**Background**

Small and mid-sized makers of farm gates, racking and steel furniture weld the same frames by the hundred and can't find enough welders. The integrators who build welding cells for them need a six-axis MIG welding arm, complete with wire feeder, wire spool and torch. They will order about 400 a year under framework contracts. The fabricators' own fitters will service it.

**Goals**

- Carry 6 kg at the tool flange, its centre of mass up to 80 mm ahead of the flange and 80 mm off its axis, out to a reach of 1,490 mm from base axis to wrist centre. Most seams lie 600 to 1,000 mm out.
- Turn at least 300° about the base.
- Reach 180°/s on the three main axes and 320°/s on the wrist axes, for short moves between seams.
- Return to a point within ±0.1 mm.
- Feed 1.2 mm steel wire at 20 m/min and carry 300 A.
- Stop when the torch hits something, and bring the torch back to its place.
- Let the operator reach the feed rolls without tools.
- Works cost below €9,000, without the control cabinet.

**Constraints**

- The foot stands wholly on a 400 mm square floor plate with four M16 threads on a 300 mm square.
- At most 250 kg with a full spool.
- Tool flange to ISO 9409-1-40-4-M6, spools to EN ISO 544 up to 300 mm diameter, Euro torch connection.
- The cell supplies 220 V three-phase and 24 V.
- Spatter and grinding dust: drives and wiring to IP54. ISO 10218-1 applies.
- The maker is a medium-sized machine builder that mills, turns, grinds, cuts gears, bends tube, and works, welds and paints sheet. It buys castings, forgings, extrusions, mouldings, pressings, springs, heat treatment and drive parts.

**Design reasoning**

## What the reach costs at the shoulder

The shoulder axis J2 stands 190 mm ahead of the base axis. An upper arm of 560 mm and a forearm 724 mm long, set 155 mm above the elbow axis, give 190 + 560 + √(724² + 155²) = 1,490 mm.

With everything stretched level, I estimate 530 N·m at J2 and 176 N·m at J3 from the links' weights, the feeder and 6 kg. For normal seams the upper arm stands nearly upright or leans back. At 1,000 mm J2 then holds about 240 N·m.

At the wrist the load's lever from J5 is √(190² + 80²) = 206 mm, so 6 × 9.81 × 0.206 = 12 N·m. J6 sees 6 × 9.81 × 0.08 = 5 N·m.

## Keeping weight off J2

| Choice | Taken | Rejected, and why |
|---|---|---|
| Elbow drive | In the elbow | At the shoulder with a parallel link: moves 10.4 kg and saves 57 N·m. J2 would still hold 473 N·m, with a link and its bearings to pay for |
| Balancer | None | A spring giving the missing 118 N·m at full stretch: does nothing for J3, and the larger reducer that J2 must get makes it needless |
| Upper arm | Iron | Aluminium: about 15 kg lighter, saves 41 N·m, still leaves 489, and has under half the stiffness in the same section |
| Feeder | Above the elbow | On the turret: the shoulder and wrist are 1,300 mm apart at full reach, so a 1.3 m torch cable wouldn't do. The elbow place costs J2 about 44 N·m |
| Spool | On the turret | On the elbow: 16 kg adds 88 N·m |
| Wrist | Fork, torch cable outside | Hollow wrist: needs open-bored units at J5 and J6 for a 16 mm cable, against the cost aim |

## Six drives

| Axis | Holds, N·m | Rated / peak, N·m | Drive |
|---|---|---|---|
| J1 | no gravity load | 480 / 1,225 | 1.26 kW, gears 3:1, hollow cycloidal 33.39:1 |
| J2 | 530 | 412 / 1,029 | 1.68 kW, cycloidal 105:1 |
| J3 | 176 | 167 / 412 | 0.84 kW, cycloidal 105:1 |
| J4 | 14 with the wrist | 31 / 78 | 0.16 kW, gears 48:27, hollow strain wave 50:1 |
| J5 | 14 with the wrist | 22 / 43 | 0.16 kW, belt, strain wave 80:1 |
| J6 | 5 | 11 / 32 | 0.1 kW, belt, mitre gears, strain wave 50:1 |

J2 at 200°/s turns its motor at 200 / 6 × 105 = 3,500 r/min. The motor is rated at 2,000, so this speed is for moments. Every motor has a brake.

The reducers bring their own main bearings, whose tilting ratings have to be confirmed with the supplier. A needle bearing beside the J1 pinion takes the tooth load off the motor's shaft.

The upper arm's narrowest closed section is about 126 × 80 mm with 8 to 9 mm walls. J2's whole peak gives 1,029 N·m / 100,000 mm³ = 10 MPa there, against a yield strength of over 200 MPa for ductile iron. The open sections at the windows, the twist from the offset forearm, a stop's blow and the arm's deflection still have to be worked out.

## Running into the end

J1, J2 and J3 each meet a polyurethane ring on a soft steel pin. The ring takes a slow run. At full speed the pin bends, at about 30 kN, and is renewed. J1's pin stands 209 mm behind the axis, and a 24 mm wide dog meets its Ø44 ring at about 170° either way. The pins' seats must stay whole while the pins bend, so base and upper arm are of ductile iron. Whether the pins can take up the loaded arm's energy at full speed, and the seats 30 kN, must be calculated before release. J4, J5 and J6 have no hard stops and rely on the controller's limits.

## Pieces and processes at 400 a year

At this volume, sand patterns and laser programs cost little per arm. Die-casting and press tools would not pay on pieces this large.

| Pieces | Material | Process |
|---|---|---|
| Base, turret, upper arm | Ductile iron | Sand cast, milled |
| Elbow housing, forearm tube, wrist fork, wrist body | A356-T6 | Sand cast, turned or milled |
| Rear and wrist covers | A356 | Sand cast, faced |
| Gears and pinions | 42CrMo4 | Turned, hobbed |
| Cable sleeves, trunnion, cross shaft, tool flange | C45 | Turned; running seats ground |
| Output hub | 7075-T6 | Turned |
| Gear case, junction box, sensor adapter, torch holder and cap, spool spindle | 6061-T6 | Turned or milled |
| Stop pins, J2 stop | S235 | Turned; milled |
| Connector box, flat covers, feeder housing and its brackets, spool stand | DC01 | Laser cut, bent; box welded, hood punched |
| Feeder posts | 11SMnPb30 | Turned |
| Guide arm, motor plates | S235 | Laser cut |
| Spool guard | PP | Laser cut |
| Spacer for 200 mm spools | PP | Turned |
| Gaskets | NBR, foam | Laser or die cut |

The castings ask for draft, windows that hold the cores, and walls that thicken toward heavy bosses so that these are fed as they freeze. The turret's skirt grows from Ø204 to Ø216 for this.

## Wire and torch

A 30 mm roll at 1,400°/s feeds π × 30 × 1,400 / 360 = 367 mm/s, or 22 m/min. A 70 mm² lead carries 300 A at 4.3 A/mm². The lower part of the feeder's far side is a door with a quarter-turn latch.

The spool starts 4 mm beyond the end of the J2 motor, so a 300 mm one goes on too. A spring brake keeps it from overrunning. A 200 mm spool is only 55 mm wide, so a turned spacer, 103 − 55 = 48 mm long, goes between it and the guard. The spacer comes in the arm's box.

The torch is a bought 350 A air-cooled one on a collision sensor. The sensor's spring-loaded piston gives way, opens a 24 V contact and reseats. A pin in the clamp makes a new torch point as the old one did.

## Cables through turning joints

Power and signal trunks of 18 and 12 mm, with a 6 mm air tube, loop under the base's deck and rise through a 42 mm bore at J1. A 41 mm conduit then loops round the shoulder, runs inside the upper arm and bows out to the elbow. Four 5 mm leads pass a 21 mm bore at J4 to the wrist motors.

## Putting it together and keeping it going

1. Build the J1 reducer into the turret, lower both onto the base and bolt them from below.
2. Fit the connector box, clamp the trunks and close the bottom.
3. Add the J1 motor, the J2 drive and the upper arm.
4. Build elbow and wrist on the bench, then bolt on elbow, tube and wrist.
5. Fit the wrist motors and belts, pull the harness, and close the covers.
6. Add feeder, torch and spool.

The encoders' backup cells come out on their own cover. The trunks' clamp in the base can be reached only with the arm lifted off the floor. For this a stand that bolts to the foot must come with the arm, so that no one reaches under a hanging load; its hold against tipping has to be worked out. Grease plugs are reached from outside, except J4's, which lies behind the elbow's rear cover. Gauge holes on J1, J2, J3, J5 and J6 and a marker plate on J4 restore the zeros.

## Check against the brief

The model that follows doesn't yet have the changes asked for below, nor the stand for work beneath the arm, nor the spacer for 200 mm spools. All of these hold up its release.

- **Reach:** met, 1,490 mm.
- **6 kg throughout:** met for short stays; missed for continuous holding. At full stretch J2 carries 1.3 times and J3 1.05 times its reducer's life rating. J3's excess can also appear at normal seams when the forearm is level. J3 must get a reducer rated above 176 N·m, and J2 one above 530 N·m plus what the heavier elbow and feeder add, both with room for error in these estimates and geared at 3,500 × 6 / 180 = 116:1 or less to keep 180°/s. The castings and end stops round them must be redrawn to suit; sizes, cost and mass have to be worked out.
- **Turn about the base:** met, 340° against 300°.
- **Speeds:** met by gearing, 200°/s on J1 to J3 against 180 and at least 356°/s on the wrist against 320. That the motors still have the torque for this with 6 kg has to be confirmed from their curves.
- **±0.1 mm:** to be tested.
- **Wire and current:** met by rating, 22 m/min and 350 A; heating to be tested.
- **Collision stop and return:** to be tested.
- **Rolls without tools:** met, the door's latch has a wing knob.
- **Service by the fabricators' fitters:** missed at the trunks' clamp in the base, until the stand for it is worked out.
- **Floor plate:** met, the foot is 354 mm square with holes on 300 mm.
- **Tool flange, torch connection, supply:** met, with four M6 on a 40 mm circle and a 50 mm pilot, a Euro socket, 220 V motors, and 24 V brakes and feeder.
- **Spools:** met for those of 270 and 300 mm diameter, 103 mm wide, and with the spacer for 200 mm ones; missed for 100 mm ones, whose 16.5 mm bore doesn't pass over the 50 mm hub. An adapter for these must be supplied with the arm; its form and the wire's way from it to the guide arm have to be worked out.
- **Mass:** to be checked again with the changes asked for in this list. Without them it is 218 kg, estimated with a full 270 mm spool, which leaves 32 kg for them and for a heavier 300 mm spool.
- **IP54:** to be tested on the arm; missed in the feeder. The feeder's housing is vented and lies outside this rating, so its motor, gas valve and control socket are each bought to IP54 with sealed leads, which adds to the cost. Its current plug and Euro socket must be to IP54 too; how to seal their joints has to be worked out.
- **ISO 10218-1:** to be assessed with the cell's stop circuit and the sums for the end stops.
- **€9,000:** not costed. Leaving out the balancer and the hollow wrist serves it; the larger reducers, the feeder's IP54 parts, and the stand, spacer and spool adapter that come with the arm work against it.

Three more points stay open. The controller must keep the feeder's bracket off the J1 motor when the forearm is raised far and the upper arm leans back. It must also keep the torch clear of the base, the wrist and its own cable. Both limits must be set in it and proved on the arm. J2's rear stop has a solid steel pad, meant to hold the arm clear of the turret's lid; if sums show that the arm still reaches the lid when the pin bends in a fast runaway, the stop must be moved.

design.py (build123d, millimetres) builds the pieces and their assembly, and ends with product, the parts list, where each made piece names the folder of its shop programs. Its other words: bodies: what moves as one, the first standing still; joins: how the copies of a body hold; joints: a tree, each at 0 in the pose drawn; after: joints that move first; holds_by: the pair that keeps a setting, or hand, or load; couples: gears, screws, belts and cables; springs: their two ends; cables: drawn only; order: each copy with the way it comes from, and how far; show: about six seconds of the product at work; stands: false if it is held, hung or bolted down; mounted: what a wall, door or bench holds; part_of: the larger machine; yearly: how many are made in a year; spec: the ratings, loads, sizes and flows of such a product; drives: what moves each axis; tools: tool points with their payload; tolerances: datums, sizes and fits that matter, by piece. Part 1 of 6:

FILE: design.py
"""Six-axis MIG welding arm, 6 kg payload, 1490 mm reach, with wire feeder, spool and torch."""

import math
from functools import cache
from typing import NamedTuple

from build123d import *


# ---------------------------------------------------------------- faces, holes and seats
def top(z, x=0, y=0):
    return Plane((x, y, z), (1, 0, 0), (0, 0, 1))


def under(z, x=0, y=0):
    return Plane((x, y, z), (1, 0, 0), (0, 0, -1))


def near(y, x=0, z=0):
    return Plane((x, y, z), (1, 0, 0), (0, -1, 0))


def far(y, x=0, z=0):
    return Plane((x, y, z), (1, 0, 0), (0, 1, 0))


def front(x, y=0, z=0):
    return Plane((x, y, z), (0, 1, 0), (1, 0, 0))


def back(x, y=0, z=0):
    return Plane((x, y, z), (0, 1, 0), (-1, 0, 0))


def polar(pcd, angles):
    return [(pcd / 2 * math.cos(math.radians(a)), pcd / 2 * math.sin(math.radians(a))) for a in angles]


def circle_of(pcd, count, start=0):
    return polar(pcd, [start + 360 * k / count for k in range(count)])


def corners(length, width):
    return [(-length / 2, -width / 2), (length / 2, -width / 2), (length / 2, width / 2), (-length / 2, width / 2)]


def mirrored(points):
    """The same places as seen from the face that lies against them."""
    return [(x, -y) for x, y in points]


PITCH = {3: 0.5, 4: 0.7, 5: 0.8, 6: 1, 8: 1.25, 10: 1.5, 12: 1.75, 14: 2, 16: 2}
CLEAR = {3: 3.4, 4: 4.5, 5: 5.5, 6: 6.6, 8: 9, 10: 11, 14: 15.5, 16: 18}
HEAD = {3: 5.5, 4: 7, 5: 8.5, 6: 10, 8: 13, 10: 16, 14: 21, 16: 24}
CLINCH_HOLE, CLINCH_BODY = {3: 4.2, 4: 5.4, 5: 6.4, 6: 8.7}, {4: (7.9, 2), 5: (8.7, 2), 6: (11, 4)}  # self-clinching nuts and standoffs
CONTACT_WASHER = {4: (4.3, 8, 0.5), 5: (5.3, 10, 0.6), 6: (6.4, 11, 0.7)}  # DIN 6798 A, pressed flat; they bite through the coating and earth the covers
KEY_PROUD, KEYWAY_DEPTH = {3: 1.2, 5: 2, 6: 2.5}, {3: 1.4, 5: 2.3, 6: 2.8}  # DIN 6885 A, by the key's width
LINK_DOWEL, WRIST_DOWEL = (6, 20), (4, 10)  # one clocks each link to its drive; those that enter a reducer are diamond pins
DIAMOND_LAND, DIAMOND_LEAD, DIAMOND_SUNK = {4: 0.8, 6: 1}, 0.6, 0.5  # by the pin's diameter; chamfer; the round shank ends below the joint
DIAMOND_GRIP, DIAMOND_PLAY = 0.02, 0.03  # on the shank's diameter, p6; off the head's, e8
TUBE_ZONE, TOOL_ZONE = 0.04, 0.03  # true position of the round dowels' holes, at the forearm tube's ends and at the tool flange
CENTRE = [(0, 0)]


class Holes(NamedTuple):
    """Like holes in a face. kind: drill (right through), blind (to the drill's point), flat (flat floor), ream, tap (blind) or thread (right through)."""
    face: Plane
    points: list
    d: float
    depth: float
    kind: str = "drill"
    fine: float = 0

    @property
    def pitch(self):
        return self.fine or PITCH[self.d]

    def places(self, above=0, frame=Location()):
        return [frame * self.face.location * Pos(x, y, above) for x, y in self.points]


class Seat(NamedTuple):
    """A round, flat-floored seat with a lead-in chamfer."""
    face: Plane
    d: float
    depth: float
    lead: float = 0.8


class Notches(NamedTuple):
    """Round-ended notches for screws' heads, sunk from a height and open to the edge; each place is (x, y, angle)."""
    z: float
    places: list
    d: float
    depth: float

    @property
    def faces(self):
        return [Plane(Location((x, y, self.z), (0, 0, angle))) for x, y, angle in self.places]


class Slot(NamedTuple):
    """A round-ended slot along x of a face."""
    face: Plane
    length: float
    width: float
    depth: float


def dowel_hole(face, points, dowel):
    """A reamed hole for half of a dowel, with room under its end."""
    return Holes(face, points, dowel[0], dowel[1] / 2 + 1, "ream")


def diamond_place(hole, dowel, frame):
    """A diamond pin half way into its hole, turned so that its relief points at the joint's axis."""
    (x, y), = hole.points
    return hole.places(-dowel[1] / 2, frame)[0] * Rot(0, 0, math.degrees(math.atan2(-x, y)))


def zero_hole(face, depth=5):
    """At an axis's zero, the two pins of a gauge go into one of these on each side of the joint"""
    return Holes(face, CENTRE, 4, depth, "ream")


class Motor(NamedTuple):
    name: str
    grams: int
    size: float
    body: float
    rear: float
    rear_length: float
    flange: float
    pilot: float
    pilot_height: float
    pcd: float
    screw: int
    shaft: float
    shaft_length: float

    @property
    def screws(self):
        return circle_of(self.pcd, 4 if self.size > 60 else 2, 45)


class Reducer(NamedTuple):
    """The flange seats on z = 0; the spigot lies below it and the output face above. Grams: case, output, input."""
    name: str
    grams: tuple
    d: float
    flange: float
    body: float
    spigot: float
    nose: float
    output_d: float
    output: float
    pcd: float
    count: int
    screw: int
    output_points: list
    output_screw: int
    dowel_points: list
    centring: float = 0

    @property
    def screws(self):
        return circle_of(self.pcd, self.count, 180 / self.count)

    @property
    def taps(self):
        return Holes(top(self.output), self.output_points, self.output_screw, 2.2 * self.output_screw, "thread")

    @property
    def dowel(self):
        return LINK_DOWEL if self.d > 120 else WRIST_DOWEL

    @property
    def dowel_seat(self):
        return dowel_hole(top(self.output), self.dowel_points, self.dowel)


# ---------------------------------------------------------------- axes and pose
J2_X, J2_Z, UPPER_ARM, ELBOW_RISE, FOREARM, FLANGE = 190, 407, 560, 155, 724, 110
POSE_J2, POSE_J3, POSE_J5 = -40.5, 39, 81
SHOULDER = Pos(J2_X, 0, J2_Z) * Rot(0, POSE_J2, 0)
ARM = SHOULDER * Plane((0, 0, 0), (0, 0, 1), (0, -1, 0)).location
ELBOW = SHOULDER * Pos(0, 0, UPPER_ARM) * Rot(0, POSE_J3, 0)
FORK = ELBOW * Pos(FOREARM, 0, ELBOW_RISE)
WRIST = FORK * Rot(0, POSE_J5, 0)
DRAFT = 1.5
FIT, WIDE_FIT, BEARING_GRIP, BEARING_SLIDES = 0.04, 0.05, 0.02, 0.02  # off a spigot's diameter, under and from 90; off a bearing seat's, N7; on a floating one's, H7
RING_GRIP, END_FLOAT = 0.01, 0.5  # on a bearing's journal, k5; behind a floating outer ring
GASKET, GASKET_GAP, FOAM, FOAM_GAP = 1, 0.8, 5, 3.2

# ---------------------------------------------------------------- motors and reducers
SERVO = "AC servo motor 220 V {}, {} r/min rated and {} at most, with key, shaft seal, 24 V brake, thermal protector and 17-bit absolute encoder"
J1_MOTOR = Motor(SERVO.format("1.26 kW 6 N m", 2000, 3500), 7200, 130, 91, 103, 38, 14, 110, 4, 145, 8, 22, 45)
J2_MOTOR = Motor(SERVO.format("1.68 kW 8 N m", 2000, 3500), 8600, 130, 109, 103, 38, 14, 110, 4, 145, 8, 22, 45)
J3_MOTOR = Motor(SERVO.format("0.84 kW 4 N m", 2000, 3500), 5400, 110, 100, 90, 38, 14, 95, 4, 130, 8, 19, 45)
J4_MOTOR = Motor(SERVO.format("0.16 kW 0.5 N m", 3000, 6000), 780, 40, 58, 40, 46, 4, 30, 2.5, 46, 4, 8, 25)
J5_MOTOR = J4_MOTOR
J6_MOTOR = Motor(SERVO.format("0.1 kW 0.318 N m", 3000, 6000), 660, 40, 48, 40, 46, 4, 30, 2.5, 46, 4, 8, 25)
LARGE_KEY, SMALL_KEY, STEM_KEY, SMALL_SHOULDER = 6, 3, 5, 5  # a small motor's hub stops on the shaft's shoulder
PLUG_STANDS, PLUG_APART, CAP_FLUTES = 12, 22, (-0.06, 0.06)
WAVE_BEARINGS = "with crossed roller bearing, and its input on two ball bearings"
J1_REDUCER = Reducer("hollow cycloidal reducer 33.39 to 1, 490 N m, with main bearing and seal", (7600, 7800, 1600), 222, 26, 190, 18, 48, 150, 58, 208, 8, 8, circle_of(118, 9, 10), 10, polar(118, [110]))
J2_REDUCER = Reducer("cycloidal reducer 105 to 1, 412 N m, with main bearing and seal", (4000, 5500, 400), 190, 24, 160, 16, 41, 126, 48, 175, 16, 8, polar(96, [a + b for a in (5, 185) for b in (-30, 0, 30)]), 14, polar(114, [170]))
J3_REDUCER = Reducer("cycloidal reducer 105 to 1, 167 N m, with main bearing and seal", (1850, 2750, 400), 145, 20, 118, 14, 34, 96, 40, 131, 16, 6, polar(72, [a + b for a in (65, 185, 305) for b in (-17, 17)]), 10, polar(72, [5]))
J4_REDUCER = Reducer(f"hollow strain wave reducer size 25, 50 to 1, 39 N m, {WAVE_BEARINGS}", (1450, 450, 150), 115, 9, 90, 27.5, 17, 76, 21, 102, 12, 4, circle_of(57, 12), 4, polar(57, [15]))
J5_REDUCER = Reducer(f"flat strain wave reducer size 17, 80 to 1, 22 N m, {WAVE_BEARINGS}", (280, 330, 10), 84, 7, 64, 0, 25, 54, 29, 74, 8, 4, circle_of(23, 6), 5, [(20, 0)], 10)
J6_REDUCER = Reducer(f"strain wave reducer size 17, 50 to 1, 16 N m, {WAVE_BEARINGS}", (450, 360, 40), 82, 7, 64, 14, 31, 54, 34, 73, 12, 3, circle_of(40, 8, 22.5), 3, [(20, 0)], 20)
UNIT_GAP, CORD, CORD_ROOM, SEAT_RELIEF = 0.4, 2.5, 2, 0.3  # O-ring cord and the height of its room; a case seats on its flange, and its spigot stays off the floor
MOTOR_STANDS_OFF = 84  # from a J2 or J3 reducer's seat to its motor's face
INPUT_HUB, SEAL_BORE, SEAL_WIDTH, SEAL_DEPTH, HUB_WAY, HUB_CORE, HUB_WALL = 40, 62, 7, 12.5, 46, 41, 20
GRIP_HOLE, GLAND_THREAD = 18, 20  # a motor's 17 mm plug goes through them before the split grip or gland is fitted
ENCODER_LEAD, POWER_LEAD, J2_POWER_LEAD = 6, 9, 11  # power: four cores of 1 mm2, 1.5 mm2 for J2, and the brake's pair


def in_seat(d):
    """The spigot that goes into a seat."""
    return d - (FIT if d < 90 else WIDE_FIT)


def grease_ways(plug, axis, y, slope, d, length):
    """From a plug's hole to the room round an axis: straight on down to y, and a slanted hole that is drilled from the room to meet it."""
    mouth = plug.places()[0].position
    end = Vector(mouth.X, y, mouth.Z)
    inward = Vector(axis.origin.X - end.X, 0, axis.origin.Z - end.Z).normalized()
    along = inward * math.cos(math.radians(slope)) + Vector(0, math.sin(math.radians(slope)), 0)
    return Holes(plug.face, plug.points, d, y - mouth.Y + d, "blind"), Holes(Plane(end + along * length, z_dir=along), CENTRE, d, length - d / 4, "blind")


def case_seat(face, r):
    return Seat(face, r.body, r.spigot + SEAT_RELIEF)


def hub_way(face):
    """The way for an input gear's hub; it is bored with the reducer's seat, and the motor's seats are centred on it."""
    return Seat(face.offset(HUB_WALL - MOTOR_STANDS_OFF), HUB_WAY, HUB_WALL - SEAL_DEPTH + 1, 0)


def motor_seats(face, motor):
    """A large motor's pilot, the seat of the lip seal under it, and its four tapped holes."""
    return Seat(face, motor.pilot, 5), Seat(face.offset(-5), SEAL_BORE, SEAL_DEPTH - 5), Holes(face, motor.screws, motor.screw, 18, "tap")


# ---------------------------------------------------------------- end stops and trunk clamps
# Past its range an axis meets a polyurethane ring on a soft steel pin. The ring takes a slow run; at full speed the pin bends, at about 30 kN, and is renewed
PIN_SEAT, PIN_GRIP, PIN_IN, PIN_NECK, PIN_HEAD, BUFFER_HEIGHT, BUFFER_D, SMALL_BUFFER_D = 20, 0.05, 20, 22, (26, 3), 20, 44, 32
PIN_OUTSIDE = [(PIN_SEAT - 1, -PIN_IN), (PIN_SEAT + PIN_GRIP, 2 - PIN_IN), (PIN_SEAT + PIN_GRIP, 0), (PIN_NECK, 0), (PIN_NECK, BUFFER_HEIGHT - PIN_HEAD[1]),
               (PIN_HEAD[0], BUFFER_HEIGHT - PIN_HEAD[1]), (PIN_HEAD[0], BUFFER_HEIGHT - 0.5), (PIN_HEAD[0] - 1, BUFFER_HEIGHT)]
TRUNK_CLAMP_SIZE, TRUNK_CLAMP_SCREWS, TRUNK_HEIGHT = (16, 56, 39), [(0, -23), (0, 23)], 27
TRUNKS = [(18, -8), (12, 10)]  # power and signal: diameter, and place across the clamp

# ---------------------------------------------------------------- base and connector box
FOOT, FOOT_HEIGHT, FOOT_CORNER, FOOT_RELIEF, BASE_PARTING = 354, 18, 20, 134, 14
DRUM_FOOT, DRUM_TOP, DRUM_BORE, DRUM_HEIGHT = 340, 332.5, 318, 226
J1_SEAT_Z = 178
PEDESTAL_Z = J1_SEAT_Z - J1_REDUCER.output
PEDESTAL_D, PEDESTAL_BORE, PEDESTAL_UNDER, BASE_DECK = 172, 90, 97, (104, 116)
BASE_GATE_Y = FOOT / 2 - 0.6  # the gate is dressed off flat
NECK_X, NECK_WIDTH, NECK_TOP, NECK_WINDOW = -182, 208, 196, (140, 64)
STOP_X, STOP_Z, STOP_LUG = -209, 222, (76, 76, 23)
BOX_WIDTH, BOX_HEIGHT, BOX_DEPTH, BOX_Z, BOX_SHEET = 240, 180, 72, 106, 2
BOX_SEAM = 0.3  # the seams at the corners are welded shut and dressed
BOX_GASKET, BOX_GASKET_WINDOW = (BOX_WIDTH + 2, BOX_HEIGHT, 2), (BOX_WIDTH - 14, BOX_HEIGHT - 14, 3)  # length, width, corner
BOX_SCREWS = corners(186, 150)
ANCHOR_HOLES = Holes(under(0), corners(300, 300), CLEAR[16], FOOT_HEIGHT)
ANCHOR_SPOTS = Holes(top(FOOT_HEIGHT), ANCHOR_HOLES.points, 32, 1, "flat")
PEDESTAL_SEAT = Seat(top(PEDESTAL_Z + 5), J1_REDUCER.output_d, 5)
PEDESTAL_SPOTS = Holes(under(PEDESTAL_UNDER), J1_REDUCER.output_points, 18, 1, "flat")
PEDESTAL_HOLES = Holes(under(PEDESTAL_UNDER + 1), J1_REDUCER.output_points, CLEAR[10], PEDESTAL_Z - PEDESTAL_UNDER - 1)
DECK_HOLES = Holes(top(BASE_DECK[1]), circle_of(270, 8, 22.5), CLEAR[6], BASE_DECK[1] - BASE_DECK[0])  # they hold the casting on the mill and are plugged afterwards
J1_STOP_HOLE = Holes(top(STOP_Z, STOP_X), CENTRE, PIN_SEAT, STOP_LUG[2], "ream")
PEDESTAL_DOWEL = dowel_hole(top(PEDESTAL_Z), mirrored(J1_REDUCER.dowel_points), LINK_DOWEL)
DRAIN_Y, DRAIN_Z, DRAIN_D, DRAIN_SPOKE = 62, 106, 9, 28  # the old grease leaves by the carrier, the pedestal and a spoke to the drum's far side
J1_DRAIN_TAP = Holes(far(DRUM_FOOT / 2 - 1, 0, DRAIN_Z), CENTRE, 10, 11, "tap", 1)
J1_DRAIN_WAYS = [Holes(J1_DRAIN_TAP.face, CENTRE, DRAIN_D, J1_DRAIN_TAP.face.origin.Y - DRAIN_Y, "blind"), Holes(top(PEDESTAL_Z, 0, DRAIN_Y), CENTRE, DRAIN_D - 1, PEDESTAL_Z - DRAIN_Z, "blind")]
WEEP_HOLE = Holes(far(DRUM_FOOT / 2, 30, BASE_DECK[1] + 5), CENTRE, 6, 18)  # what gets in under the turret runs out here
BASE_ZERO = zero_hole(far(DRUM_FOOT / 2, 0, DRUM_HEIGHT - 12), 12)
BOTTOM_FLANGE, BOTTOM_BORE, BOTTOM_D, BOTTOM_SHEET = (12, 26), 290, 320, 3  # a cover shuts the cables' room
BOTTOM_SEAT = Seat(under(0), BOTTOM_D + 2, BOTTOM_FLANGE[0], 0)
BOTTOM_TAPS = Holes(under(BOTTOM_FLANGE[0]), circle_of(305, 12), 5, 9, "tap")
BASE_CLAMP_TAPS = Holes(Plane((-120, 0, BASE_DECK[0]), (-1, 0, 0), (0, 0, -1)), TRUNK_CLAMP_SCREWS, 4, 7.5, "tap")
NECK_TAPS = Holes(back(NECK_X, 0, BOX_Z), BOX_SCREWS, 6, 12, "tap")
EARTH_TAP = Holes(back(NECK_X, -88, 70), CENTRE, 6, 12, "tap")
BOX = back(NECK_X - BOX_DEPTH, 0, BOX_Z).location  # outside of the rear wall; x across, y down
BOX_WINDOW, SOCKET_PLATE, PLATE_Y = (140, 64), (170, 92), 32
PLATE_SCREWS = corners(156, 78)
SOCKETS = {"Power socket": (-32, 0, 40), "Signal socket": (34, 0, 32), "Air bulkhead": (59, 21, 14)}  # across, down, thread
BATTERY_WINDOW, BATTERY_COVER, BATTERY_Y = (104, 58, 3), (134, 70, 5), -50  # length, width, corner; the backup cells come out with this cover while the box stays on
BATTERY_SCREWS = corners(120, 54)
BOARD_SIZE, BOARD_STANDS, BOARD_THICK = (100, 56), 8, 1.6
BOARD_SCREWS = corners(90, 46)
BOARD_PLUG, BOARD_CELLS = (38, 0), [(14, 11), (14, -11)]  # the plug, and the plus pin of each AA holder
HOLDER_PEGS = Holes(top(BOARD_THICK), [(x + u, y + v) for x, y in BOARD_CELLS for u, v in ((-2.75, -6), (-49.2, 6))], 2.6, BOARD_THICK)
BOX_NUTS = Holes(top(0, 0, PLATE_Y), PLATE_SCREWS, CLINCH_HOLE[4], BOX_SHEET)
BATTERY_NUTS = Holes(top(0, 0, BATTERY_Y), BATTERY_SCREWS, CLINCH_HOLE[4], BOX_SHEET)
BOARD_STANDOFFS = Holes(top(BOX_SHEET), BOARD_SCREWS, CLINCH_HOLE[3], BOX_SHEET)

# ---------------------------------------------------------------- J1 drive
J1 = under(J1_SEAT_Z).location
J1_MODULE, J1_WHEEL_TEETH, J1_PINION_TEETH, J1_FACE = 1.5, 66, 22, 17
J1_CENTRES = J1_MODULE * (J1_WHEEL_TEETH + J1_PINION_TEETH) / 2
J1_INPUT_D, J1_INPUT_TOP, J1_BORE, J1_GEAR_Z = 88, 26, 54, 201
J1_INPUT_TAPS = Holes(under(-J1_INPUT_TOP), circle_of(76, 6), 5, 10, "thread")
J1_SLEEVE_TAPS = Holes(top(J1_REDUCER.output), circle_of(64, 4, 45), 4, 10, "thread")
GEAR_JOURNAL = 60 + RING_GRIP
CENTRE_GEAR_OUTSIDE = [(101, 0), (102, 0.5), (102, 16.5), (101, J1_FACE), (64, J1_FACE), (64, 21), (GEAR_JOURNAL, 21), (GEAR_JOURNAL, 30.2), (58.4, 31)]
CENTRE_GEAR_INSIDE = [(J1_INPUT_D + 1, 0), (J1_INPUT_D, 0.5), (J1_INPUT_D, 3), (J1_BORE, 3), (J1_BORE, 31)]
CENTRE_GEAR_SINKS = Holes(top(J1_FACE), J1_INPUT_TAPS.points, 9.5, 5.5, "flat")
CENTRE_GEAR_HOLES = Holes(top(J1_FACE - 5.5), J1_INPUT_TAPS.points, CLEAR[5], 8.5)
PINION_LENGTH, PINION_BORE_DEPTH, END_SCREW_SINK = 113, 40, 14
J1_PINION_OUTSIDE = [(35, 0), (36, 0.5), (36, J1_FACE), (28, J1_FACE), (28, 49), (36, 49), (INPUT_HUB, 53), (INPUT_HUB, 112), (INPUT_HUB - 2, PINION_LENGTH)]
J1_PINION_INSIDE = [(11, 0), (11, END_SCREW_SINK), (CLEAR[6], END_SCREW_SINK), (CLEAR[6], PINION_LENGTH - PINION_BORE_DEPTH), (J1_MOTOR.shaft, PINION_LENGTH - PINION_BORE_DEPTH), (J1_MOTOR.shaft, PINION_LENGTH - 0.5), (J1_MOTOR.shaft + 1, PINION_LENGTH)]
PINION_KEYWAY, PINION_BEARING, PINION_BEARING_Z = 36, (INPUT_HUB, 47, 20), 253  # a needle bearing next to the teeth takes their load off the motor's shaft
SLEEVE_FLANGE, J1_SLEEVE_D = 5, 50
J1_SLEEVE_OUTSIDE = [(73, 0), (74, 0.5), (74, SLEEVE_FLANGE), (J1_BORE - FIT, SLEEVE_FLANGE), (J1_BORE - FIT, 15), (J1_SLEEVE_D, 17), (J1_SLEEVE_D, 132), (47, 135)]
SLEEVE_CORD, SLEEVE_GROOVE_D, SLEEVE_GROOVE = 2, 50.8, (9, 11.7)
J1_SLEEVE_INSIDE = [(45, 0), (42, 1.5), (42, 133.5), (45, 135)]
J1_SLEEVE_HOLES = Holes(under(0), J1_SLEEVE_TAPS.points, CLEAR[4], SLEEVE_FLANGE)

# ---------------------------------------------------------------- turret
RIM_D, RIM_Z, PLATE_UNDER, PLATE_TOP, TURRET_PARTING, DECK_Z = 338, 228, 250, 262, 255, 320
SKIRT_D, GEAR_ROOM, GEAR_BOSS, GEAR_BOSS_Z = 204, 174, 96, 221
SKIRT_ROOT = 216  # the skirt thickens toward the plate, so that it feeds its screw bosses as the casting freezes
REAR_BOX_X, REAR_BOX_WIDTH, REAR_OPENING = (-195, -72), 190, (-178, -82, 150)
DECK_X, DECK_Y, DECK_WALL, ROOM_TOP = (-110, 76), (-31, 142), 8, 310
J2_SEAT_Y, J2_RING, J2_RING_Y, J2_ROOM = -32, 200, 18, 144
J2_MOTOR_Y = J2_SEAT_Y + MOTOR_STANDS_OFF
STRUT = [(70, 255), (204, 255), (240, 296), (262, 345), (190, 407), (104, 400), (70, 360)]
STOP_RIB = [(172, 246), (208, 246), (245, 293), (283, 296), (295, 308), (276, 327), (268, 312), (238, 305), (202, 263), (172, 263)]
STOP_WEB = [(228, 296), (246, 298), (281, 300), (289, 308), (274, 322), (258, 348), (228, 330)]
DOG_REACH, DOG_WIDTH = 213, 24
SPOOL_PAD_Y, SPOOL_PAD_X, SPOOL_PAD_Z, SPOOL_X, SPOOL_Z = 150, (-108, 48), 314, 1, 459
STAND_FOOT_Z = 290
CONDUIT_D, CONDUIT_BORE, CONDUIT_X, CONDUIT_Y, CONDUIT_Z, CONDUIT_WALL_Y = 41, 27, -131, -126, 294, -93
SADDLE_HEIGHT, SADDLE_FOOT, SADDLE_X, SADDLE_SCREWS = 30, 12, -16, [(0, -33), (0, 33)]
SADDLE_Z = CONDUIT_Z - SADDLE_HEIGHT
J1_MOTOR_FACE = top(DECK_Z, 0, J1_CENTRES)
J2_FACE, J2_MOTOR_FACE = near(J2_SEAT_Y, J2_X, J2_Z), far(J2_MOTOR_Y, J2_X, J2_Z)
J1_MOTOR_SEATS, J2_MOTOR_SEATS = motor_seats(J1_MOTOR_FACE, J1_MOTOR), motor_seats(J2_MOTOR_FACE, J2_MOTOR)
J1_SEAT = case_seat(under(J1_SEAT_Z), J1_REDUCER)
J1_TAPS = Holes(under(J1_SEAT_Z), J1_REDUCER.screws, 8, 17, "tap")
GEAR_BEARING_SEAT = Seat(under(GEAR_BOSS_Z), 78 + BEARING_SLIDES, 11 + END_FLOAT)
SLEEVE_SEAL_SEAT, SLEEVE_WAY = Seat(under(GEAR_BOSS_Z + GEAR_BEARING_SEAT.depth), 72, 9), 56
PINION_BEARING_SEAT = Seat(top(PINION_BEARING_Z + PINION_BEARING[2] + 2, 0, J1_CENTRES), PINION_BEARING[1] - BEARING_GRIP, PINION_BEARING[2] + 2, 0.4)
PINION_WAY = Seat(J1_MOTOR_FACE.offset(-SEAL_DEPTH), PINION_BEARING[1] + 3, DECK_Z - SEAL_DEPTH - PINION_BEARING_SEAT.face.origin.Z, 0)
J2_SEAT, J2_HUB_WAY, J2_TAPS = case_seat(J2_FACE, J2_REDUCER), hub_way(J2_FACE), Holes(J2_FACE, J2_REDUCER.screws, 8, 19, "tap")
LID_TAPS = Holes(top(DECK_Z), [(x, s * y) for x, y in ((-186, 45), (-157, 83), (-104, 83)) for s in (-1, 1)], 5, 12, "tap")
LID_SHEET, LID_SIZE, LID_X, LID_CORNER = 2, (119, 184), -133, 23
LID_GRIPS = [(-103, 36), (-103, 61)]
BLOCK_AT, BLOCK_SIZE = (-150, 20), (32, 100, 38)  # harness plug block
BLOCK_TAPS = Holes(top(PLATE_TOP, *BLOCK_AT), [(-22, -20), (-22, 20)], 4, PLATE_TOP - TURRET_PARTING, "thread")
TURRET_CLAMP_TAPS = BASE_CLAMP_TAPS._replace(face=top(PLATE_TOP, -100))
TURRET_EARTH_TAP = Holes(top(PLATE_TOP, -162, -64), CENTRE, 6, PLATE_TOP - TURRET_PARTING, "thread")
PLATE_DRAINS = Holes(top(PLATE_TOP), [(-125, -66), (-108, 66), (-70, -120), (70, -120), (120, 75), (120, -75)], CLEAR[6], PLATE_TOP - PLATE_UNDER)  # they hold the casting on the mill and are plugged afterwards
TURRET_SADDLE_TAPS = Holes(top(SADDLE_Z, SADDLE_X, CONDUIT_Y), SADDLE_SCREWS, 6, 10, "tap")
EYE_BOSS, EYE_TAPS = 32, Holes(top(PLATE_TOP + 20), [(-45, -85), (100, 108)], 12, 22, "tap")  # for two DIN 580 eye bolts of 340 kg, taken out after lifting
TURRET_ZEROS = [zero_hole(far(RIM_D / 2, 0, RIM_Z + 10), 11), zero_hole(front(J2_X + J2_RING / 2, -10, J2_Z))]
J1_GREASE_TAPS = Holes(top(SADDLE_Z), [(-55, -56), (30, -72)], 10, SADDLE_Z - PLATE_UNDER, "thread", 1)
CONDUIT_SPOT = Seat(near(CONDUIT_WALL_Y - 2, CONDUIT_X, CONDUIT_Z), 44, 2, 0)
CONDUIT_TAP = Holes(near(CONDUIT_WALL_Y, CONDUIT_X, CONDUIT_Z), CENTRE, 32, 6, "thread", 1.5)
J2_STOP_SCREW, J2_STOP_PIN, J2_STOP_THICK, J2_STOP_EYE = (101, 344), (79, 344), 30, 12
J2_STOP_TOP, STOP_PAD = 377, (20, 15)
STOP_PAD_FLATS = (17, 8)  # across, high; the pad is solid steel, so the arm stops clear of the lid and only the ring on its pin gives
J2_STOP = [(62, 332, 2), (101, 332), (101, 356), (86, 356, 6.5), (86, J2_STOP_TOP, 2), (62, J2_STOP_TOP, 2)]
STOP_PAD_TAP = Holes(far(J2_STOP_TOP, 72, 19), CENTRE, 6, 12, "tap")
J2_STOP_SINK = Holes(top(J2_STOP_THICK), [J2_STOP_SCREW], 17.5, 10, "flat")
STOP_DOWEL, STOP_DOWEL_IN = (12, 40), 22  # it takes the arm's blow in shear
J2_STOP_HOLES = [Holes(top(J2_STOP_THICK - J2_STOP_SINK.depth), [J2_STOP_SCREW], CLEAR[10], J2_STOP_THICK - J2_STOP_SINK.depth), Holes(under(0), [(J2_STOP_PIN[0], -J2_STOP_PIN[1])], STOP_DOWEL[0], STOP_DOWEL[1] - STOP_DOWEL_IN + 1, "ream")]
J2_STOP_TAP, J2_STOP_DOWEL = Holes(near(J2_SEAT_Y), [J2_STOP_SCREW], 10, 18, "tap"), Holes(near(J2_SEAT_Y), [J2_STOP_PIN], STOP_DOWEL[0], STOP_DOWEL_IN + 1, "ream")
J2_GREASE_TAP = Holes(near(J2_SEAT_Y), [(82, 304)], 16, 11, "tap", 1.5)
J2_GREASE_WAYS = grease_ways(J2_GREASE_TAP, J2_FACE, 10, -12, 8, 84)
SPOOL_TAPS = Holes(far(SPOOL_PAD_Y, SPOOL_X, STAND_FOOT_Z), corners(64, 24), 8, 16, "thread")
J2_GLAND_TAPS = Holes(far(SPOOL_PAD_Y, -75, 277), [(-14, 0), (14, 0)], GLAND_THREAD, 21, "thread", 1.5)
TURRET_GATE_X = REAR_BOX_X[0] + 0.6  # the gate is dressed off flat

# ---------------------------------------------------------------- upper arm: x along it, z toward the outer face
ARM_BACK, ARM_FACE, ARM_WALL, ARM_EDGE = 78, 158, 8, 17  # thickness
ARM_PARTING = 108
ARM_ENDS, ARM_WAIST = (98, 77), [(140, 72), (455, 63)]
ARM_WINDOWS = [(0, 72, 115, 22), (UPPER_ARM, 54, 474, 21)]  # centre, radius, tip, half the tip
ARM_STUDS, STUD_D = [(x, s * y) for x, y in ((124, 46), (466, 36)) for s in (-1, 1)], 21
PANEL_X, PANEL_WIDTH, PANEL_DEPTH, PANEL_FLANK = (150, 445), 84, 7, 50
J2_PIN_AT, J3_PIN_AT, PIN_BOSSES = (122, 0), (UPPER_ARM - 109, -40), (42, 36)  # the J2 pin meets the turret's stops, the J3 pin the flanks of the elbow's cheek
ARM_PIN_HOLES = [Holes(under(z, *at), CENTRE, PIN_SEAT, ARM_BACK + ARM_WALL - z, "ream") for z, at in ((66, J2_PIN_AT), (64, J3_PIN_AT))]
ARM_PAD, ARM_FLOORS, ARM_PADS = 76, (108, 104), (150, 116)
ARM_OUTPUT = ARM_PAD + 4
ARM_SEATS = [Seat(under(ARM_PAD), J2_REDUCER.output_d, 4), Seat(under(ARM_PAD, UPPER_ARM), J3_REDUCER.output_d, 4)]
ARM_SINKS = [Holes(top(ARM_FLOORS[0]), J2_REDUCER.output_points, 23, 14, "flat"), Holes(top(ARM_FLOORS[1], UPPER_ARM), J3_REDUCER.output_points, 17.5, 10, "flat")]
ARM_HOLES = [Holes(s.face.offset(-s.depth), s.points, CLEAR[d], 14) for s, d in zip(ARM_SINKS, (14, 10))]
ARM_DOWELS = [dowel_hole(under(ARM_OUTPUT, x), mirrored(r.dowel_points), LINK_DOWEL) for x, r in ((0, J2_REDUCER), (UPPER_ARM, J3_REDUCER))]
ARM_DOWEL_VENT = Holes(top(ARM_FLOORS[0]), J2_REDUCER.dowel_points, 5, ARM_FLOORS[0] - ARM_OUTPUT - ARM_DOWELS[0].depth)
ARM_ZEROS = [zero_hole(near(-ARM_ENDS[0], 0, ARM_PARTING - 10)), zero_hole(far(ARM_ENDS[1], UPPER_ARM, ARM_PARTING - 10))]
ARM_SADDLE_TAPS = [Holes(top(ARM_FLOORS[0], 55), SADDLE_SCREWS, 6, 10, "tap"), Holes(top(ARM_FLOORS[1], UPPER_ARM - 17), SADDLE_SCREWS, 6, 10, "tap")]
ARM_GREASE_TAP = Holes(top(ARM_FLOORS[0]), [(-20, -44)], 10, ARM_FLOORS[0] - ARM_OUTPUT, "thread", 1)  # the old grease leaves here by the carrier's own passage
ARM_DRAINS = Holes(under(ARM_BACK), [(90, -26), (90, 26), (490, -18), (490, 18), (482, 0)], CLEAR[6], ARM_WALL)  # they also hold the casting on the mill
ARM_GATE_X = -ARM_ENDS[0] + 1.2  # the gate is dressed off flat

# ---------------------------------------------------------------- elbow: origin on J3, x along the forearm
BARREL_D, BARREL_BORE, BARREL_X = 138, 122, (-80, 156)
CHEEK_Y = (-60, 42)
CHEEK = [(-73, 126, 6), (-73, 70, 60), (-93, 12, 110), (-74, -72, 18), (-36, -78, 40), (0, -91, 70), (66, -70, 70), (91, 22, 150), (113, 70, 60), (123, 126, 8)]  # the lower rear corner is rounded to pass the J3 stop's ring
ELBOW_LUG, ELBOW_LUG_Y = (-4, -92, 30, 22), (-36, 10)  # x, z, length, height
CHEEK_MARK, ELBOW_ZERO = Slot(near(CHEEK_Y[0], -35, 106), 12, 3, 1), zero_hole(back(-91, -30), 7)
J3_SEAT_Y, J3_ROOM = -40, 104
J3_MOTOR_Y = J3_SEAT_Y + MOTOR_STANDS_OFF
J3_FACE, J3_MOTOR_FACE = near(J3_SEAT_Y), far(J3_MOTOR_Y)
J3_RECESS = Seat(near(CHEEK_Y[0]), 150, J3_SEAT_Y - CHEEK_Y[0], 0)
J3_SEAT, J3_HUB_WAY, J3_TAPS = case_seat(J3_FACE, J3_REDUCER), hub_way(J3_FACE), Holes(J3_FACE, J3_REDUCER.screws, 6, 17, "tap")
J3_MOTOR_SEATS = motor_seats(J3_MOTOR_FACE, J3_MOTOR)
CASE_X, CASE_D, CASE_LENGTH, CASE_SHOULDER = 80, 124, 59, (62, 92)  # J4 gear case
CASE_SCREWS = polar(108, (-30, 30, 60, 120, 150, 210))
CASE_SEAT = Seat(front(BARREL_X[1], 0, ELBOW_RISE), CASE_D, BARREL_X[1] - CASE_X)
CASE_TAPS = Holes(front(CASE_X, 0, ELBOW_RISE), CASE_SCREWS, 5, CASE_X - CASE_SHOULDER[0], "thread")
REAR_SCREWS, REAR_COVER_HEIGHT, REAR_COVER_BORE, REAR_COVER_EAR = circle_of(124, 4), 18, 106, 7
REAR_NOTCHES = Notches(REAR_COVER_HEIGHT, [(x, y, 90 * k) for k, (x, y) in enumerate(REAR_SCREWS)], 11, REAR_COVER_HEIGHT - REAR_COVER_EAR)
REAR_TAPS = Holes(back(BARREL_X[0], 0, ELBOW_RISE), REAR_SCREWS, 5, 11, "tap")
REAR_COVER_HOLES = Holes(under(0), REAR_SCREWS, CLEAR[5], REAR_COVER_EAR)
JUNCTION_Y, JUNCTION_AT, JUNCTION_SIZE, JUNCTION_EAR, JUNCTION_NOTCH = -70, (32, 182), (84, 80, 50), 4, 14
JUNCTION_RELIEF = (18, 34)  # the lower rear corner is cut back, and its ear and screw pass behind the upper arm, when J3 runs into its stop
JUNCTION_FACE, JUNCTION_SCREWS = near(JUNCTION_Y, *JUNCTION_AT), corners(71, 67)
JUNCTION_TAPS, JUNCTION_WAY = Holes(JUNCTION_FACE, JUNCTION_SCREWS, 5, 12, "tap"), 44
JUNCTION_POCKET, JUNCTION_ROOF, JUNCTION_PLUG_PLATE, JUNCTION_ENTRY = (48, 44), 8, (58, 60, 5), 18
JUNCTION_NOSE, JUNCTION_SOCKET_LENGTH = (28, 10), 14  # the plug's nose in its socket
JUNCTION_SOCKET_SEAT = Seat(top(JUNCTION_SIZE[2]), 42, 2, 0)
JUNCTION_SOCKET_TAP = Holes(JUNCTION_SOCKET_SEAT.face.offset(-JUNCTION_SOCKET_SEAT.depth), CENTRE, 36, JUNCTION_ROOF - JUNCTION_SOCKET_SEAT.depth, "thread", 1.5)
JUNCTION_HOLES = Holes(under(0), JUNCTION_SCREWS, CLEAR[5], JUNCTION_EAR)
JUNCTION_TOP_TAPS = Holes(top(JUNCTION_SIZE[2]), corners(46, 46), 4, 7, "tap")
JUNCTION_SIDE_TAP = Holes(front(JUNCTION_SIZE[0] / 2, -4, 24), CENTRE, 20, (JUNCTION_SIZE[0] - JUNCTION_POCKET[0]) / 2, "thread", 1.5)
PORT_PAD = (62, 125, 68, 36)  # x, z, length, height
AIR_TAP = Holes(near(JUNCTION_Y), [(43, 131)], 10, 17, "thread", 1)
BLANKING_THREAD = 6
USER_TAP = Holes(near(JUNCTION_Y), [(79, 122)], 20, BLANKING_THREAD + 0.5, "tap", 1.5)  # a spare port, left blind; it ends short of the gear case's seat
CHEEK_SPOT = Holes(near(CHEEK_Y[0]), [(46, 91)], 22, 0.5, "flat")
CHEEK_TAP = Holes(near(CHEEK_Y[0] + 0.5), CHEEK_SPOT.points, 10, 9, "tap", 1)
J3_GREASE_WAYS = grease_ways(CHEEK_TAP, J3_FACE, -42, 33, 6, 67)
CHEEK_HOLE = Holes(near(CHEEK_Y[0]), [(77, 85)], 19, 6, "flat")
ZERO_PAD_Y, ZERO_AT, ZERO_SIZE, ZERO_SCREWS = -70, (145, 157), (20, 25), [(-5, -8), (-5, 8)]
ZERO_TAPS = Holes(near(ZERO_PAD_Y, *ZERO_AT), ZERO_SCREWS, 3, 5.5, "tap")
DRAIN_TAP = Holes(under(-84, -38, -10), CENTRE, 10, 10, "tap", 1)
DRAIN_WAY = Holes(DRAIN_TAP.face, CENTRE, 6, 53)
POST_Z, POST_D, POST_RIB, CARRIER_Z = 227, 13, (16, 26, 38), 244  # rib: thickness, height, half its length
POST_POINTS = [(x, y) for x in (-36, 105) for y in (-30, 30)]
POST_OUTSIDE = [(POST_D - 1, 0), (POST_D, 0.5), (POST_D, CARRIER_Z - POST_Z - 0.5), (POST_D - 1, CARRIER_Z - POST_Z)]
POST_SPOTS, POST_TAPS = Holes(top(POST_Z + 2), POST_POINTS, 18, 2, "flat"), Holes(top(POST_Z), POST_POINTS, 6, 11.5, "tap")
TURRET_ELBOW, PLUG_ELBOW = (CONDUIT_WALL_Y - CONDUIT_Y - 25, 25, 90, 12), (32, 14, 90, 16)  # straight, radius, angle, straight
PLUG_ELBOW_TURN = 70
J3_LEAD_SPOTS = Holes(back(-78, 0, 73), [(22, 0), (-4, 0)], 22, 7, "flat")
J3_LEAD_HOLES = Holes(J3_LEAD_SPOTS.face.offset(-J3_LEAD_SPOTS.depth), J3_LEAD_SPOTS.points, GRIP_HOLE, 14)

# ---------------------------------------------------------------- J4 drive; z along the forearm
CASE = ELBOW * front(CASE_X, 0, ELBOW_RISE).location
J4 = CASE * Pos(0, 0, CASE_LENGTH)
J4_MODULE, J4_WHEEL_TEETH, J4_PINION_TEETH, J4_FACE = 1, 48, 27, 10
J4_CENTRES = J4_MODULE * (J4_WHEEL_TEETH + J4_PINION_TEETH) / 2
J4_INPUT_D, J4_INPUT_END, J4_BORE = 42, 33.5, 29
J4_INPUT_TAPS = Holes(under(-J4_INPUT_END), circle_of(35.5, 6), 3, 5.5, "thread")
J4_WHEEL_Z, J4_PINION_Z = 18, SMALL_SHOULDER
CASE_PLAY = 0.1  # the case slides a long way into the barrel, and is screwed to its shoulder
CASE_OUTSIDE = [(CASE_D - 2, 0), (CASE_D - CASE_PLAY, 1), (CASE_D - CASE_PLAY, CASE_LENGTH - 0.5), (CASE_D - 1, CASE_LENGTH)]

CASE_INSIDE = [(36, 0), (35, 0.5), (35, 7.5), (28, 7.5), (28, 10), (84, 10), (84, 30), (J4_REDUCER.body, 30), (J4_REDUCER.body, CASE_LENGTH - 0.8), (J4_REDUCER.body + 1.6, CASE_LENGTH)]
CASE_SINKS = Holes(top(CASE_LENGTH), CASE_SCREWS, 9.5, 6, "flat")
CASE_HOLES = Holes(top(CASE_LENGTH - 6), CASE_SCREWS, CLEAR[5], CASE_LENGTH - 6)
J4_TAPS = Holes(top(CASE_LENGTH), J4_REDUCER.screws, 4, 9, "tap")
CASE_GREASE_TAP = Holes(under(0), [(0, -33)], 10, 10, "thread", 1)
J4_MOTOR_FACE = under(0, 0, -J4_CENTRES)
J4_MOTOR_SEAT, J4_MOTOR_TAPS = Seat(J4_MOTOR_FACE, J4_MOTOR.pilot, 29, 0.5), Holes(J4_MOTOR_FACE, J4_MOTOR.screws, 4, 7, "tap")
J4_WHEEL_OUTSIDE = [(49.4, 0), (50, 0.3), (50, J4_FACE - 0.3), (49.4, J4_FACE)]
J4_WHEEL_INSIDE = [(J4_BORE, 0), (J4_BORE, 7.5), (J4_INPUT_D, 7.5), (J4_INPUT_D, J4_FACE - 0.3), (J4_INPUT_D + 0.6, J4_FACE)]
J4_WHEEL_HOLES = Holes(under(0), J4_INPUT_TAPS.points, CLEAR[3], 7.5)
J4_PINION_HUB = J4_WHEEL_Z - J4_PINION_Z
J4_PINION_OUTSIDE = [(19, 0), (20, 0.5), (20, J4_PINION_HUB), (28.4, J4_PINION_HUB), (29, J4_PINION_HUB + 0.3), (29, J4_PINION_HUB + J4_FACE - 0.3), (28.4, J4_PINION_HUB + J4_FACE)]
J4_PINION_INSIDE = [(J4_MOTOR.shaft + 0.6, 0), (J4_MOTOR.shaft, 0.3), (J4_MOTOR.shaft, J4_PINION_HUB + J4_FACE)]
J4_PINION_TAP = Holes(front(10, 0, 6), CENTRE, 4, 7, "thread")
HUB_D, HUB_THICK, HUB_PILOT, HUB_BORE = 128, 13, 3, 26
HUB = J4 * Pos(0, 0, J4_REDUCER.output - HUB_PILOT)
HUB_OUTSIDE = [(HUB_D - 1, 0), (in_seat(HUB_D), 0.5), (in_seat(HUB_D), HUB_THICK - 0.8), (HUB_D - 1.6, HUB_THICK)]
HUB_INSIDE = [(J4_REDUCER.output_d + 1, 0), (J4_REDUCER.output_d, 0.5), (J4_REDUCER.output_d, HUB_PILOT), (38, HUB_PILOT), (38, 5), (HUB_BORE, 5), (HUB_BORE, HUB_THICK - 0.5), (HUB_BORE + 1, HUB_THICK)]
HUB_HOLES = Holes(top(HUB_THICK), J4_REDUCER.output_points, CLEAR[4], HUB_THICK - HUB_PILOT)
HUB_TAPS = Holes(top(HUB_THICK), circle_of(118, 12), 5, HUB_THICK, "thread")
HUB_DOWELS = [dowel_hole(under(HUB_PILOT), mirrored(J4_REDUCER.dowel_points), WRIST_DOWEL), dowel_hole(top(HUB_THICK), polar(118, [15]), WRIST_DOWEL)]
J4_SLEEVE_LENGTH, J4_SLEEVE_D, J4_SLEEVE_SEAT = 98, 25, HUB_BORE + 0.05
J4_SLEEVE_OUTSIDE = [(23.5, 0), (J4_SLEEVE_D, 2), (J4_SLEEVE_D, 86), (J4_SLEEVE_SEAT, 87), (J4_SLEEVE_SEAT, 95), (30, 95), (30, J4_SLEEVE_LENGTH)]
J4_SLEEVE_INSIDE = [(22, 0), (21, 0.5), (21, J4_SLEEVE_LENGTH - 1), (23, J4_SLEEVE_LENGTH)]

# ---------------------------------------------------------------- forearm tube: z along it
TUBE_RECESS, TUBE_FLANGE, TUBE_LENGTH, TUBE_SPIGOT, TUBE_END_D, TUBE_BORE = 12, 28, 306, (78, 4), 107, 70
TUBE = HUB * Pos(0, 0, HUB_THICK - TUBE_RECESS) * Rot(0, 0, 45)
TUBE_SKIN = [(105, TUBE_FLANGE), (102.5, 60), (100, 130), (100.5, 200), (104.5, 240), (TUBE_END_D, 272)]
TUBE_ROOM = [(88, 0), (88, 190), (TUBE_BORE, 215), (TUBE_BORE, TUBE_LENGTH + TUBE_SPIGOT[1])]
TUBE_REAR_HOLES = Holes(under(TUBE_RECESS), circle_of(118, 12, 15), CLEAR[5], TUBE_FLANGE - TUBE_RECESS)
TUBE_FRONT_FLANGE, SCALLOP_FLOOR, SCALLOP_WIDTH, SCALLOP_LENGTH, SCALLOP_CORNER = 10, 41, 40, 56, 4.5
TUBE_ANGLES = [a + b for a in (0, 90, 180, 270) for b in (-13, 0, 13)]
TUBE_FRONT_HOLES = Holes(top(TUBE_LENGTH), polar(94, TUBE_ANGLES), CLEAR[5], TUBE_FRONT_FLANGE)
TUBE_DOWELS = [dowel_hole(under(TUBE_RECESS), polar(118, [30]), WRIST_DOWEL), dowel_hole(top(TUBE_LENGTH), polar(94, [45]), WRIST_DOWEL)]

# ---------------------------------------------------------------- wrist fork: origin at the wrist centre
FORK_X, FORK_HEIGHT, FORK_SIDE, FORK_FLOOR, FORK_GAP, FORK_GAP_X = -260, 110, 64, 55, 46, -110  # widths
COVER_X, COVER_R, COVER_CORNER, COVER_HEIGHT, COVER_WALL, COVER_EAR = -231, 53, 36, 24, 4, 8
FORK_RIM, COVER_RIM = 9.5, 12
COVER_EARS = [(x, s * z, s * angle) for x, z, angle in ((-217, 39, 135), (-136, 48, 90), (-42, 48, 90), (35, 33, 43)) for s in (-1, 1)]  # a screw, and the way its notch opens
COVER_SCREWS = [(x, z) for x, z, _ in COVER_EARS]
COVER_HOLES = Holes(under(0), COVER_SCREWS, CLEAR[4], COVER_EAR)
COVER_NOTCHES = Notches(COVER_HEIGHT, COVER_EARS, 8.4, COVER_HEIGHT - COVER_EAR)
COVER_TAPS = [Holes(side, COVER_SCREWS, 4, 9, "tap") for side in (near(-FORK_SIDE), far(FORK_SIDE))]
BAY_X, BAY_WINDOW, BAY_HEIGHT = (-214, -118), 60, 92  # motor bay
BAY_CORNERS = (20, 28)  # rear and front; the front ones feed the root of the far cheek as the casting freezes
FORK_SEAT = Seat(back(FORK_X), TUBE_SPIGOT[0], TUBE_SPIGOT[1] + 0.5)
FORK_TAPS = Holes(back(FORK_X), polar(94, [a + 45 for a in TUBE_ANGLES]), 5, 12, "tap")
FORK_DOWEL, FORK_ZERO = dowel_hole(back(FORK_X), polar(94, [270]), WRIST_DOWEL), zero_hole(top(FORK_HEIGHT / 2, 0, -FORK_FLOOR), 7)
NECK_BOSS_X, NECK_BOSS_D, NECK_BOSS_Z = -226, 12, 58
J5_SEAT, J5_TAPS = Seat(far(FORK_FLOOR), J5_REDUCER.body, FORK_FLOOR - FORK_GAP, 0.5), Holes(far(FORK_FLOOR), J5_REDUCER.screws, 4, FORK_FLOOR - FORK_GAP, "thread")
CHEEK_BEARING_SEAT, CHEEK_BEARING_WAY = Seat(near(-FORK_FLOOR), 68 + BEARING_SLIDES, 7 + END_FLOAT, 0.5), J5_REDUCER.body + 1
BELT_PITCH, BELT_WIDTH, PULLEY_TEETH, J5_BELT_TEETH, J6_BELT_TEETH = 3, 9, 30, 125, 155  # HTD 3M
J5_MOTOR_X, J6_MOTOR_X = (-(teeth - PULLEY_TEETH) * BELT_PITCH / 2 for teeth in (J5_BELT_TEETH, J6_BELT_TEETH))
J5_MOTOR_FACE, J6_MOTOR_FACE = far(FORK_FLOOR, J5_MOTOR_X), near(-FORK_FLOOR, J6_MOTOR_X)
MOTOR_PLATE, MOTOR_PLATE_CORNER, PLATE_SLOTS, PLATE_SLOT_TRAVEL = (42, 82, 4), 6, corners(20, 70), 4
MOTOR_PLATE_TAPS = Holes(top(MOTOR_PLATE[2]), J5_MOTOR.screws, 4, MOTOR_PLATE[2], "thread")
PLATE_HOOK_HOLES = [(-15, -26), (-15, 26)]  # a spring balance pulls the belt taut by them
BAY_TAPS = [Holes(face, PLATE_SLOTS, 4, FORK_FLOOR - FORK_GAP, "thread") for face in (J6_MOTOR_FACE, J5_MOTOR_FACE)]
PULLEY_STANDS, PULLEY_HUB, PULLEY_FLANGE, PULLEY_FACE = 8, 7.5, 1.2, 10.3
PULLEY_TAP, SET_SCREW_LENGTH, SET_SCREW_PROUD = Holes(front(10, 0, PULLEY_HUB / 2), CENTRE, 4, 7, "thread"), 5, 0.2  # each small hub is keyed, and its set screw bears on the key

# ---------------------------------------------------------------- wrist body: x toward the tool
WRIST_R, WRIST_SIDE, WRIST_NOSE, WRIST_NOSE_D = 67, 43.5, 62, 86
WRIST_ROOM, WRIST_MOUTH = (112, -31, 23), 46  # diameter, from and to across
J5_OUTPUT_Y = FORK_FLOOR + J5_REDUCER.flange - J5_REDUCER.output
WRIST_RECESS = Seat(far(WRIST_SIDE), 68, WRIST_SIDE - J5_OUTPUT_Y, 0)
WRIST_WALL_Y = 25
WRIST_HOLES = Holes(far(J5_OUTPUT_Y), J5_REDUCER.output_points, CLEAR[5], J5_OUTPUT_Y - WRIST_WALL_Y)
WRIST_SPOT = Seat(near(WRIST_ROOM[2]), 33, WRIST_WALL_Y - WRIST_ROOM[2], 0)
WRIST_PILOT = Holes(near(WRIST_WALL_Y), CENTRE, J5_REDUCER.centring, J5_OUTPUT_Y - WRIST_WALL_Y, "ream")  # cut with the trunnion's seat, so that both sides of J5 run in line
WRIST_BODY_DOWEL = dowel_hole(far(J5_OUTPUT_Y), J5_REDUCER.dowel_points, WRIST_DOWEL)
WRIST_ZEROS = [zero_hole(top(WRIST_R)), zero_hole(under(-WRIST_R))]
WRIST_GREASE_TAP = Holes(back(-WRIST_R), CENTRE, 10, 13, "thread", 1)
TRUNNION_SEAT = Seat(near(-WRIST_SIDE), 34, WRIST_SIDE + WRIST_ROOM[1], 0.5)
TRUNNION_TAPS = Holes(near(-WRIST_SIDE), circle_of(44, 6), 4, 9, "tap")
J6_SEAT, J6_TAPS = Seat(front(WRIST_NOSE), J6_REDUCER.body, J6_REDUCER.spigot + 1, 0.5), Holes(front(WRIST_NOSE), J6_REDUCER.screws, 3, 10, "tap")
TRUNNION_Y, TRUNNION_LENGTH = -30, 27
TRUNNION = WRIST * near(TRUNNION_Y).location
TRUNNION_JOURNAL, TRUNNION_SEATS = 55 + RING_GRIP, 22 - BEARING_GRIP / 2
TRUNNION_OUTSIDE = [(33, 0), (34 - FIT, 0.5), (34 - FIT, 13.5), (59, 13.5), (59, 18), (TRUNNION_JOURNAL, 18), (TRUNNION_JOURNAL, TRUNNION_LENGTH - 0.5), (54, TRUNNION_LENGTH)]
TRUNNION_INSIDE = [(22.6, 0), (TRUNNION_SEATS, 0.3), (TRUNNION_SEATS, 6), (19, 6), (19, TRUNNION_LENGTH - 7), (19.8, TRUNNION_LENGTH - 6),
                   (TRUNNION_SEATS, TRUNNION_LENGTH - 6), (TRUNNION_SEATS, TRUNNION_LENGTH - 0.3), (22.6, TRUNNION_LENGTH)]  # between the bearings, the lip seal's seat to DIN 3760, H8 with a lead-in
TRUNNION_SINKS = Holes(top(TRUNNION_LENGTH), TRUNNION_TAPS.points, 7.5, 4.5, "flat")
TRUNNION_HOLES = Holes(top(TRUNNION_LENGTH - 4.5), TRUNNION_TAPS.points, CLEAR[4], 9)
CROSS_SHAFT_START, GEAR_SEAT, SHAFT_JOURNAL, PULLEY_SEAT = 17, 9.98, 10 + RING_GRIP, 7.98
CROSS_SHAFT_OUTSIDE = [(9, 0), (GEAR_SEAT, 0.5), (GEAR_SEAT, CROSS_SHAFT_START), (SHAFT_JOURNAL, CROSS_SHAFT_START), (SHAFT_JOURNAL, 44), (13, 44), (13, 50), (PULLEY_SEAT, 50), (PULLEY_SEAT, 68.5), (7, 69)]
KEY_LENGTH, CROSS_SHAFT_SEAL = 10, (10, 19, 7)
CROSS_SHAFT_KEYWAYS = [Slot(Plane((d / 2, 0, z), (0, 0, 1), (1, 0, 0)), KEY_LENGTH, SMALL_KEY, SMALL_KEY - KEY_PROUD[SMALL_KEY]) for d, z in ((10, 10), (8, 56.5))]
MITRE_MODULE, MITRE_TEETH, MITRE_FACE, MITRE_BACK, MITRE_SCREW_Z = 1.5, 20, 6, 30, 24
MITRE_TAP = Holes(front(11, 0, MITRE_SCREW_Z), CENTRE, 4, 7, "thread")

# ---------------------------------------------------------------- tool flange, ISO 9409-1-40-4-M6, and torch set
J6 = WRIST * front(WRIST_NOSE).location
TOOL = WRIST * front(FLANGE).location  # z toward the work, y toward the torch
FLANGE_THICK = FLANGE - WRIST_NOSE - J6_REDUCER.output
FLANGE_D, TOOL_PILOT = 50 - FIT / 2, 25  # the standard's outer pilot, 50 h8, and its recess
FLANGE_OUTSIDE = [(49, -FLANGE_THICK), (FLANGE_D, 0.5 - FLANGE_THICK), (FLANGE_D, -0.5), (49, 0)]
FLANGE_INSIDE = [(J6_REDUCER.centring + 1, -FLANGE_THICK), (J6_REDUCER.centring, 0.5 - FLANGE_THICK), (J6_REDUCER.centring, -6), (TOOL_PILOT, -6), (TOOL_PILOT, -0.5), (TOOL_PILOT + 1, 0)]
FLANGE_TAPS, FLANGE_DOWEL = Holes(top(0), circle_of(40, 4, 45), 6, FLANGE_THICK, "thread"), Holes(top(0), [(0, 20)], 6, 7, "ream")
FLANGE_SINKS = Holes(top(0), J6_REDUCER.output_points, 6.2, 4, "flat")
FLANGE_HOLES = Holes(top(-4), J6_REDUCER.output_points, CLEAR[3], FLANGE_THICK - 4)
FLANGE_REAR_DOWEL, FLANGE_ZERO = dowel_hole(under(-FLANGE_THICK), J6_REDUCER.dowel_points, WRIST_DOWEL), zero_hole(near(-25, 0, -FLANGE_THICK / 2), 4)
SENSOR_D, SENSOR_Z, ADAPTER_SPIGOT, ADAPTER_TOP, SENSOR_SCREW_Z = 70, (10, 77), 56, 24, 17
ADAPTER_OUTSIDE = [(TOOL_PILOT - 1, -4), (TOOL_PILOT - FIT, -3.5), (TOOL_PILOT - FIT, 0), (67, 0), (71, 2), (71, SENSOR_Z[0]), (ADAPTER_SPIGOT - FIT, SENSOR_Z[0]), (ADAPTER_SPIGOT - FIT, ADAPTER_TOP - 0.5), (ADAPTER_SPIGOT - 1, ADAPTER_TOP)]
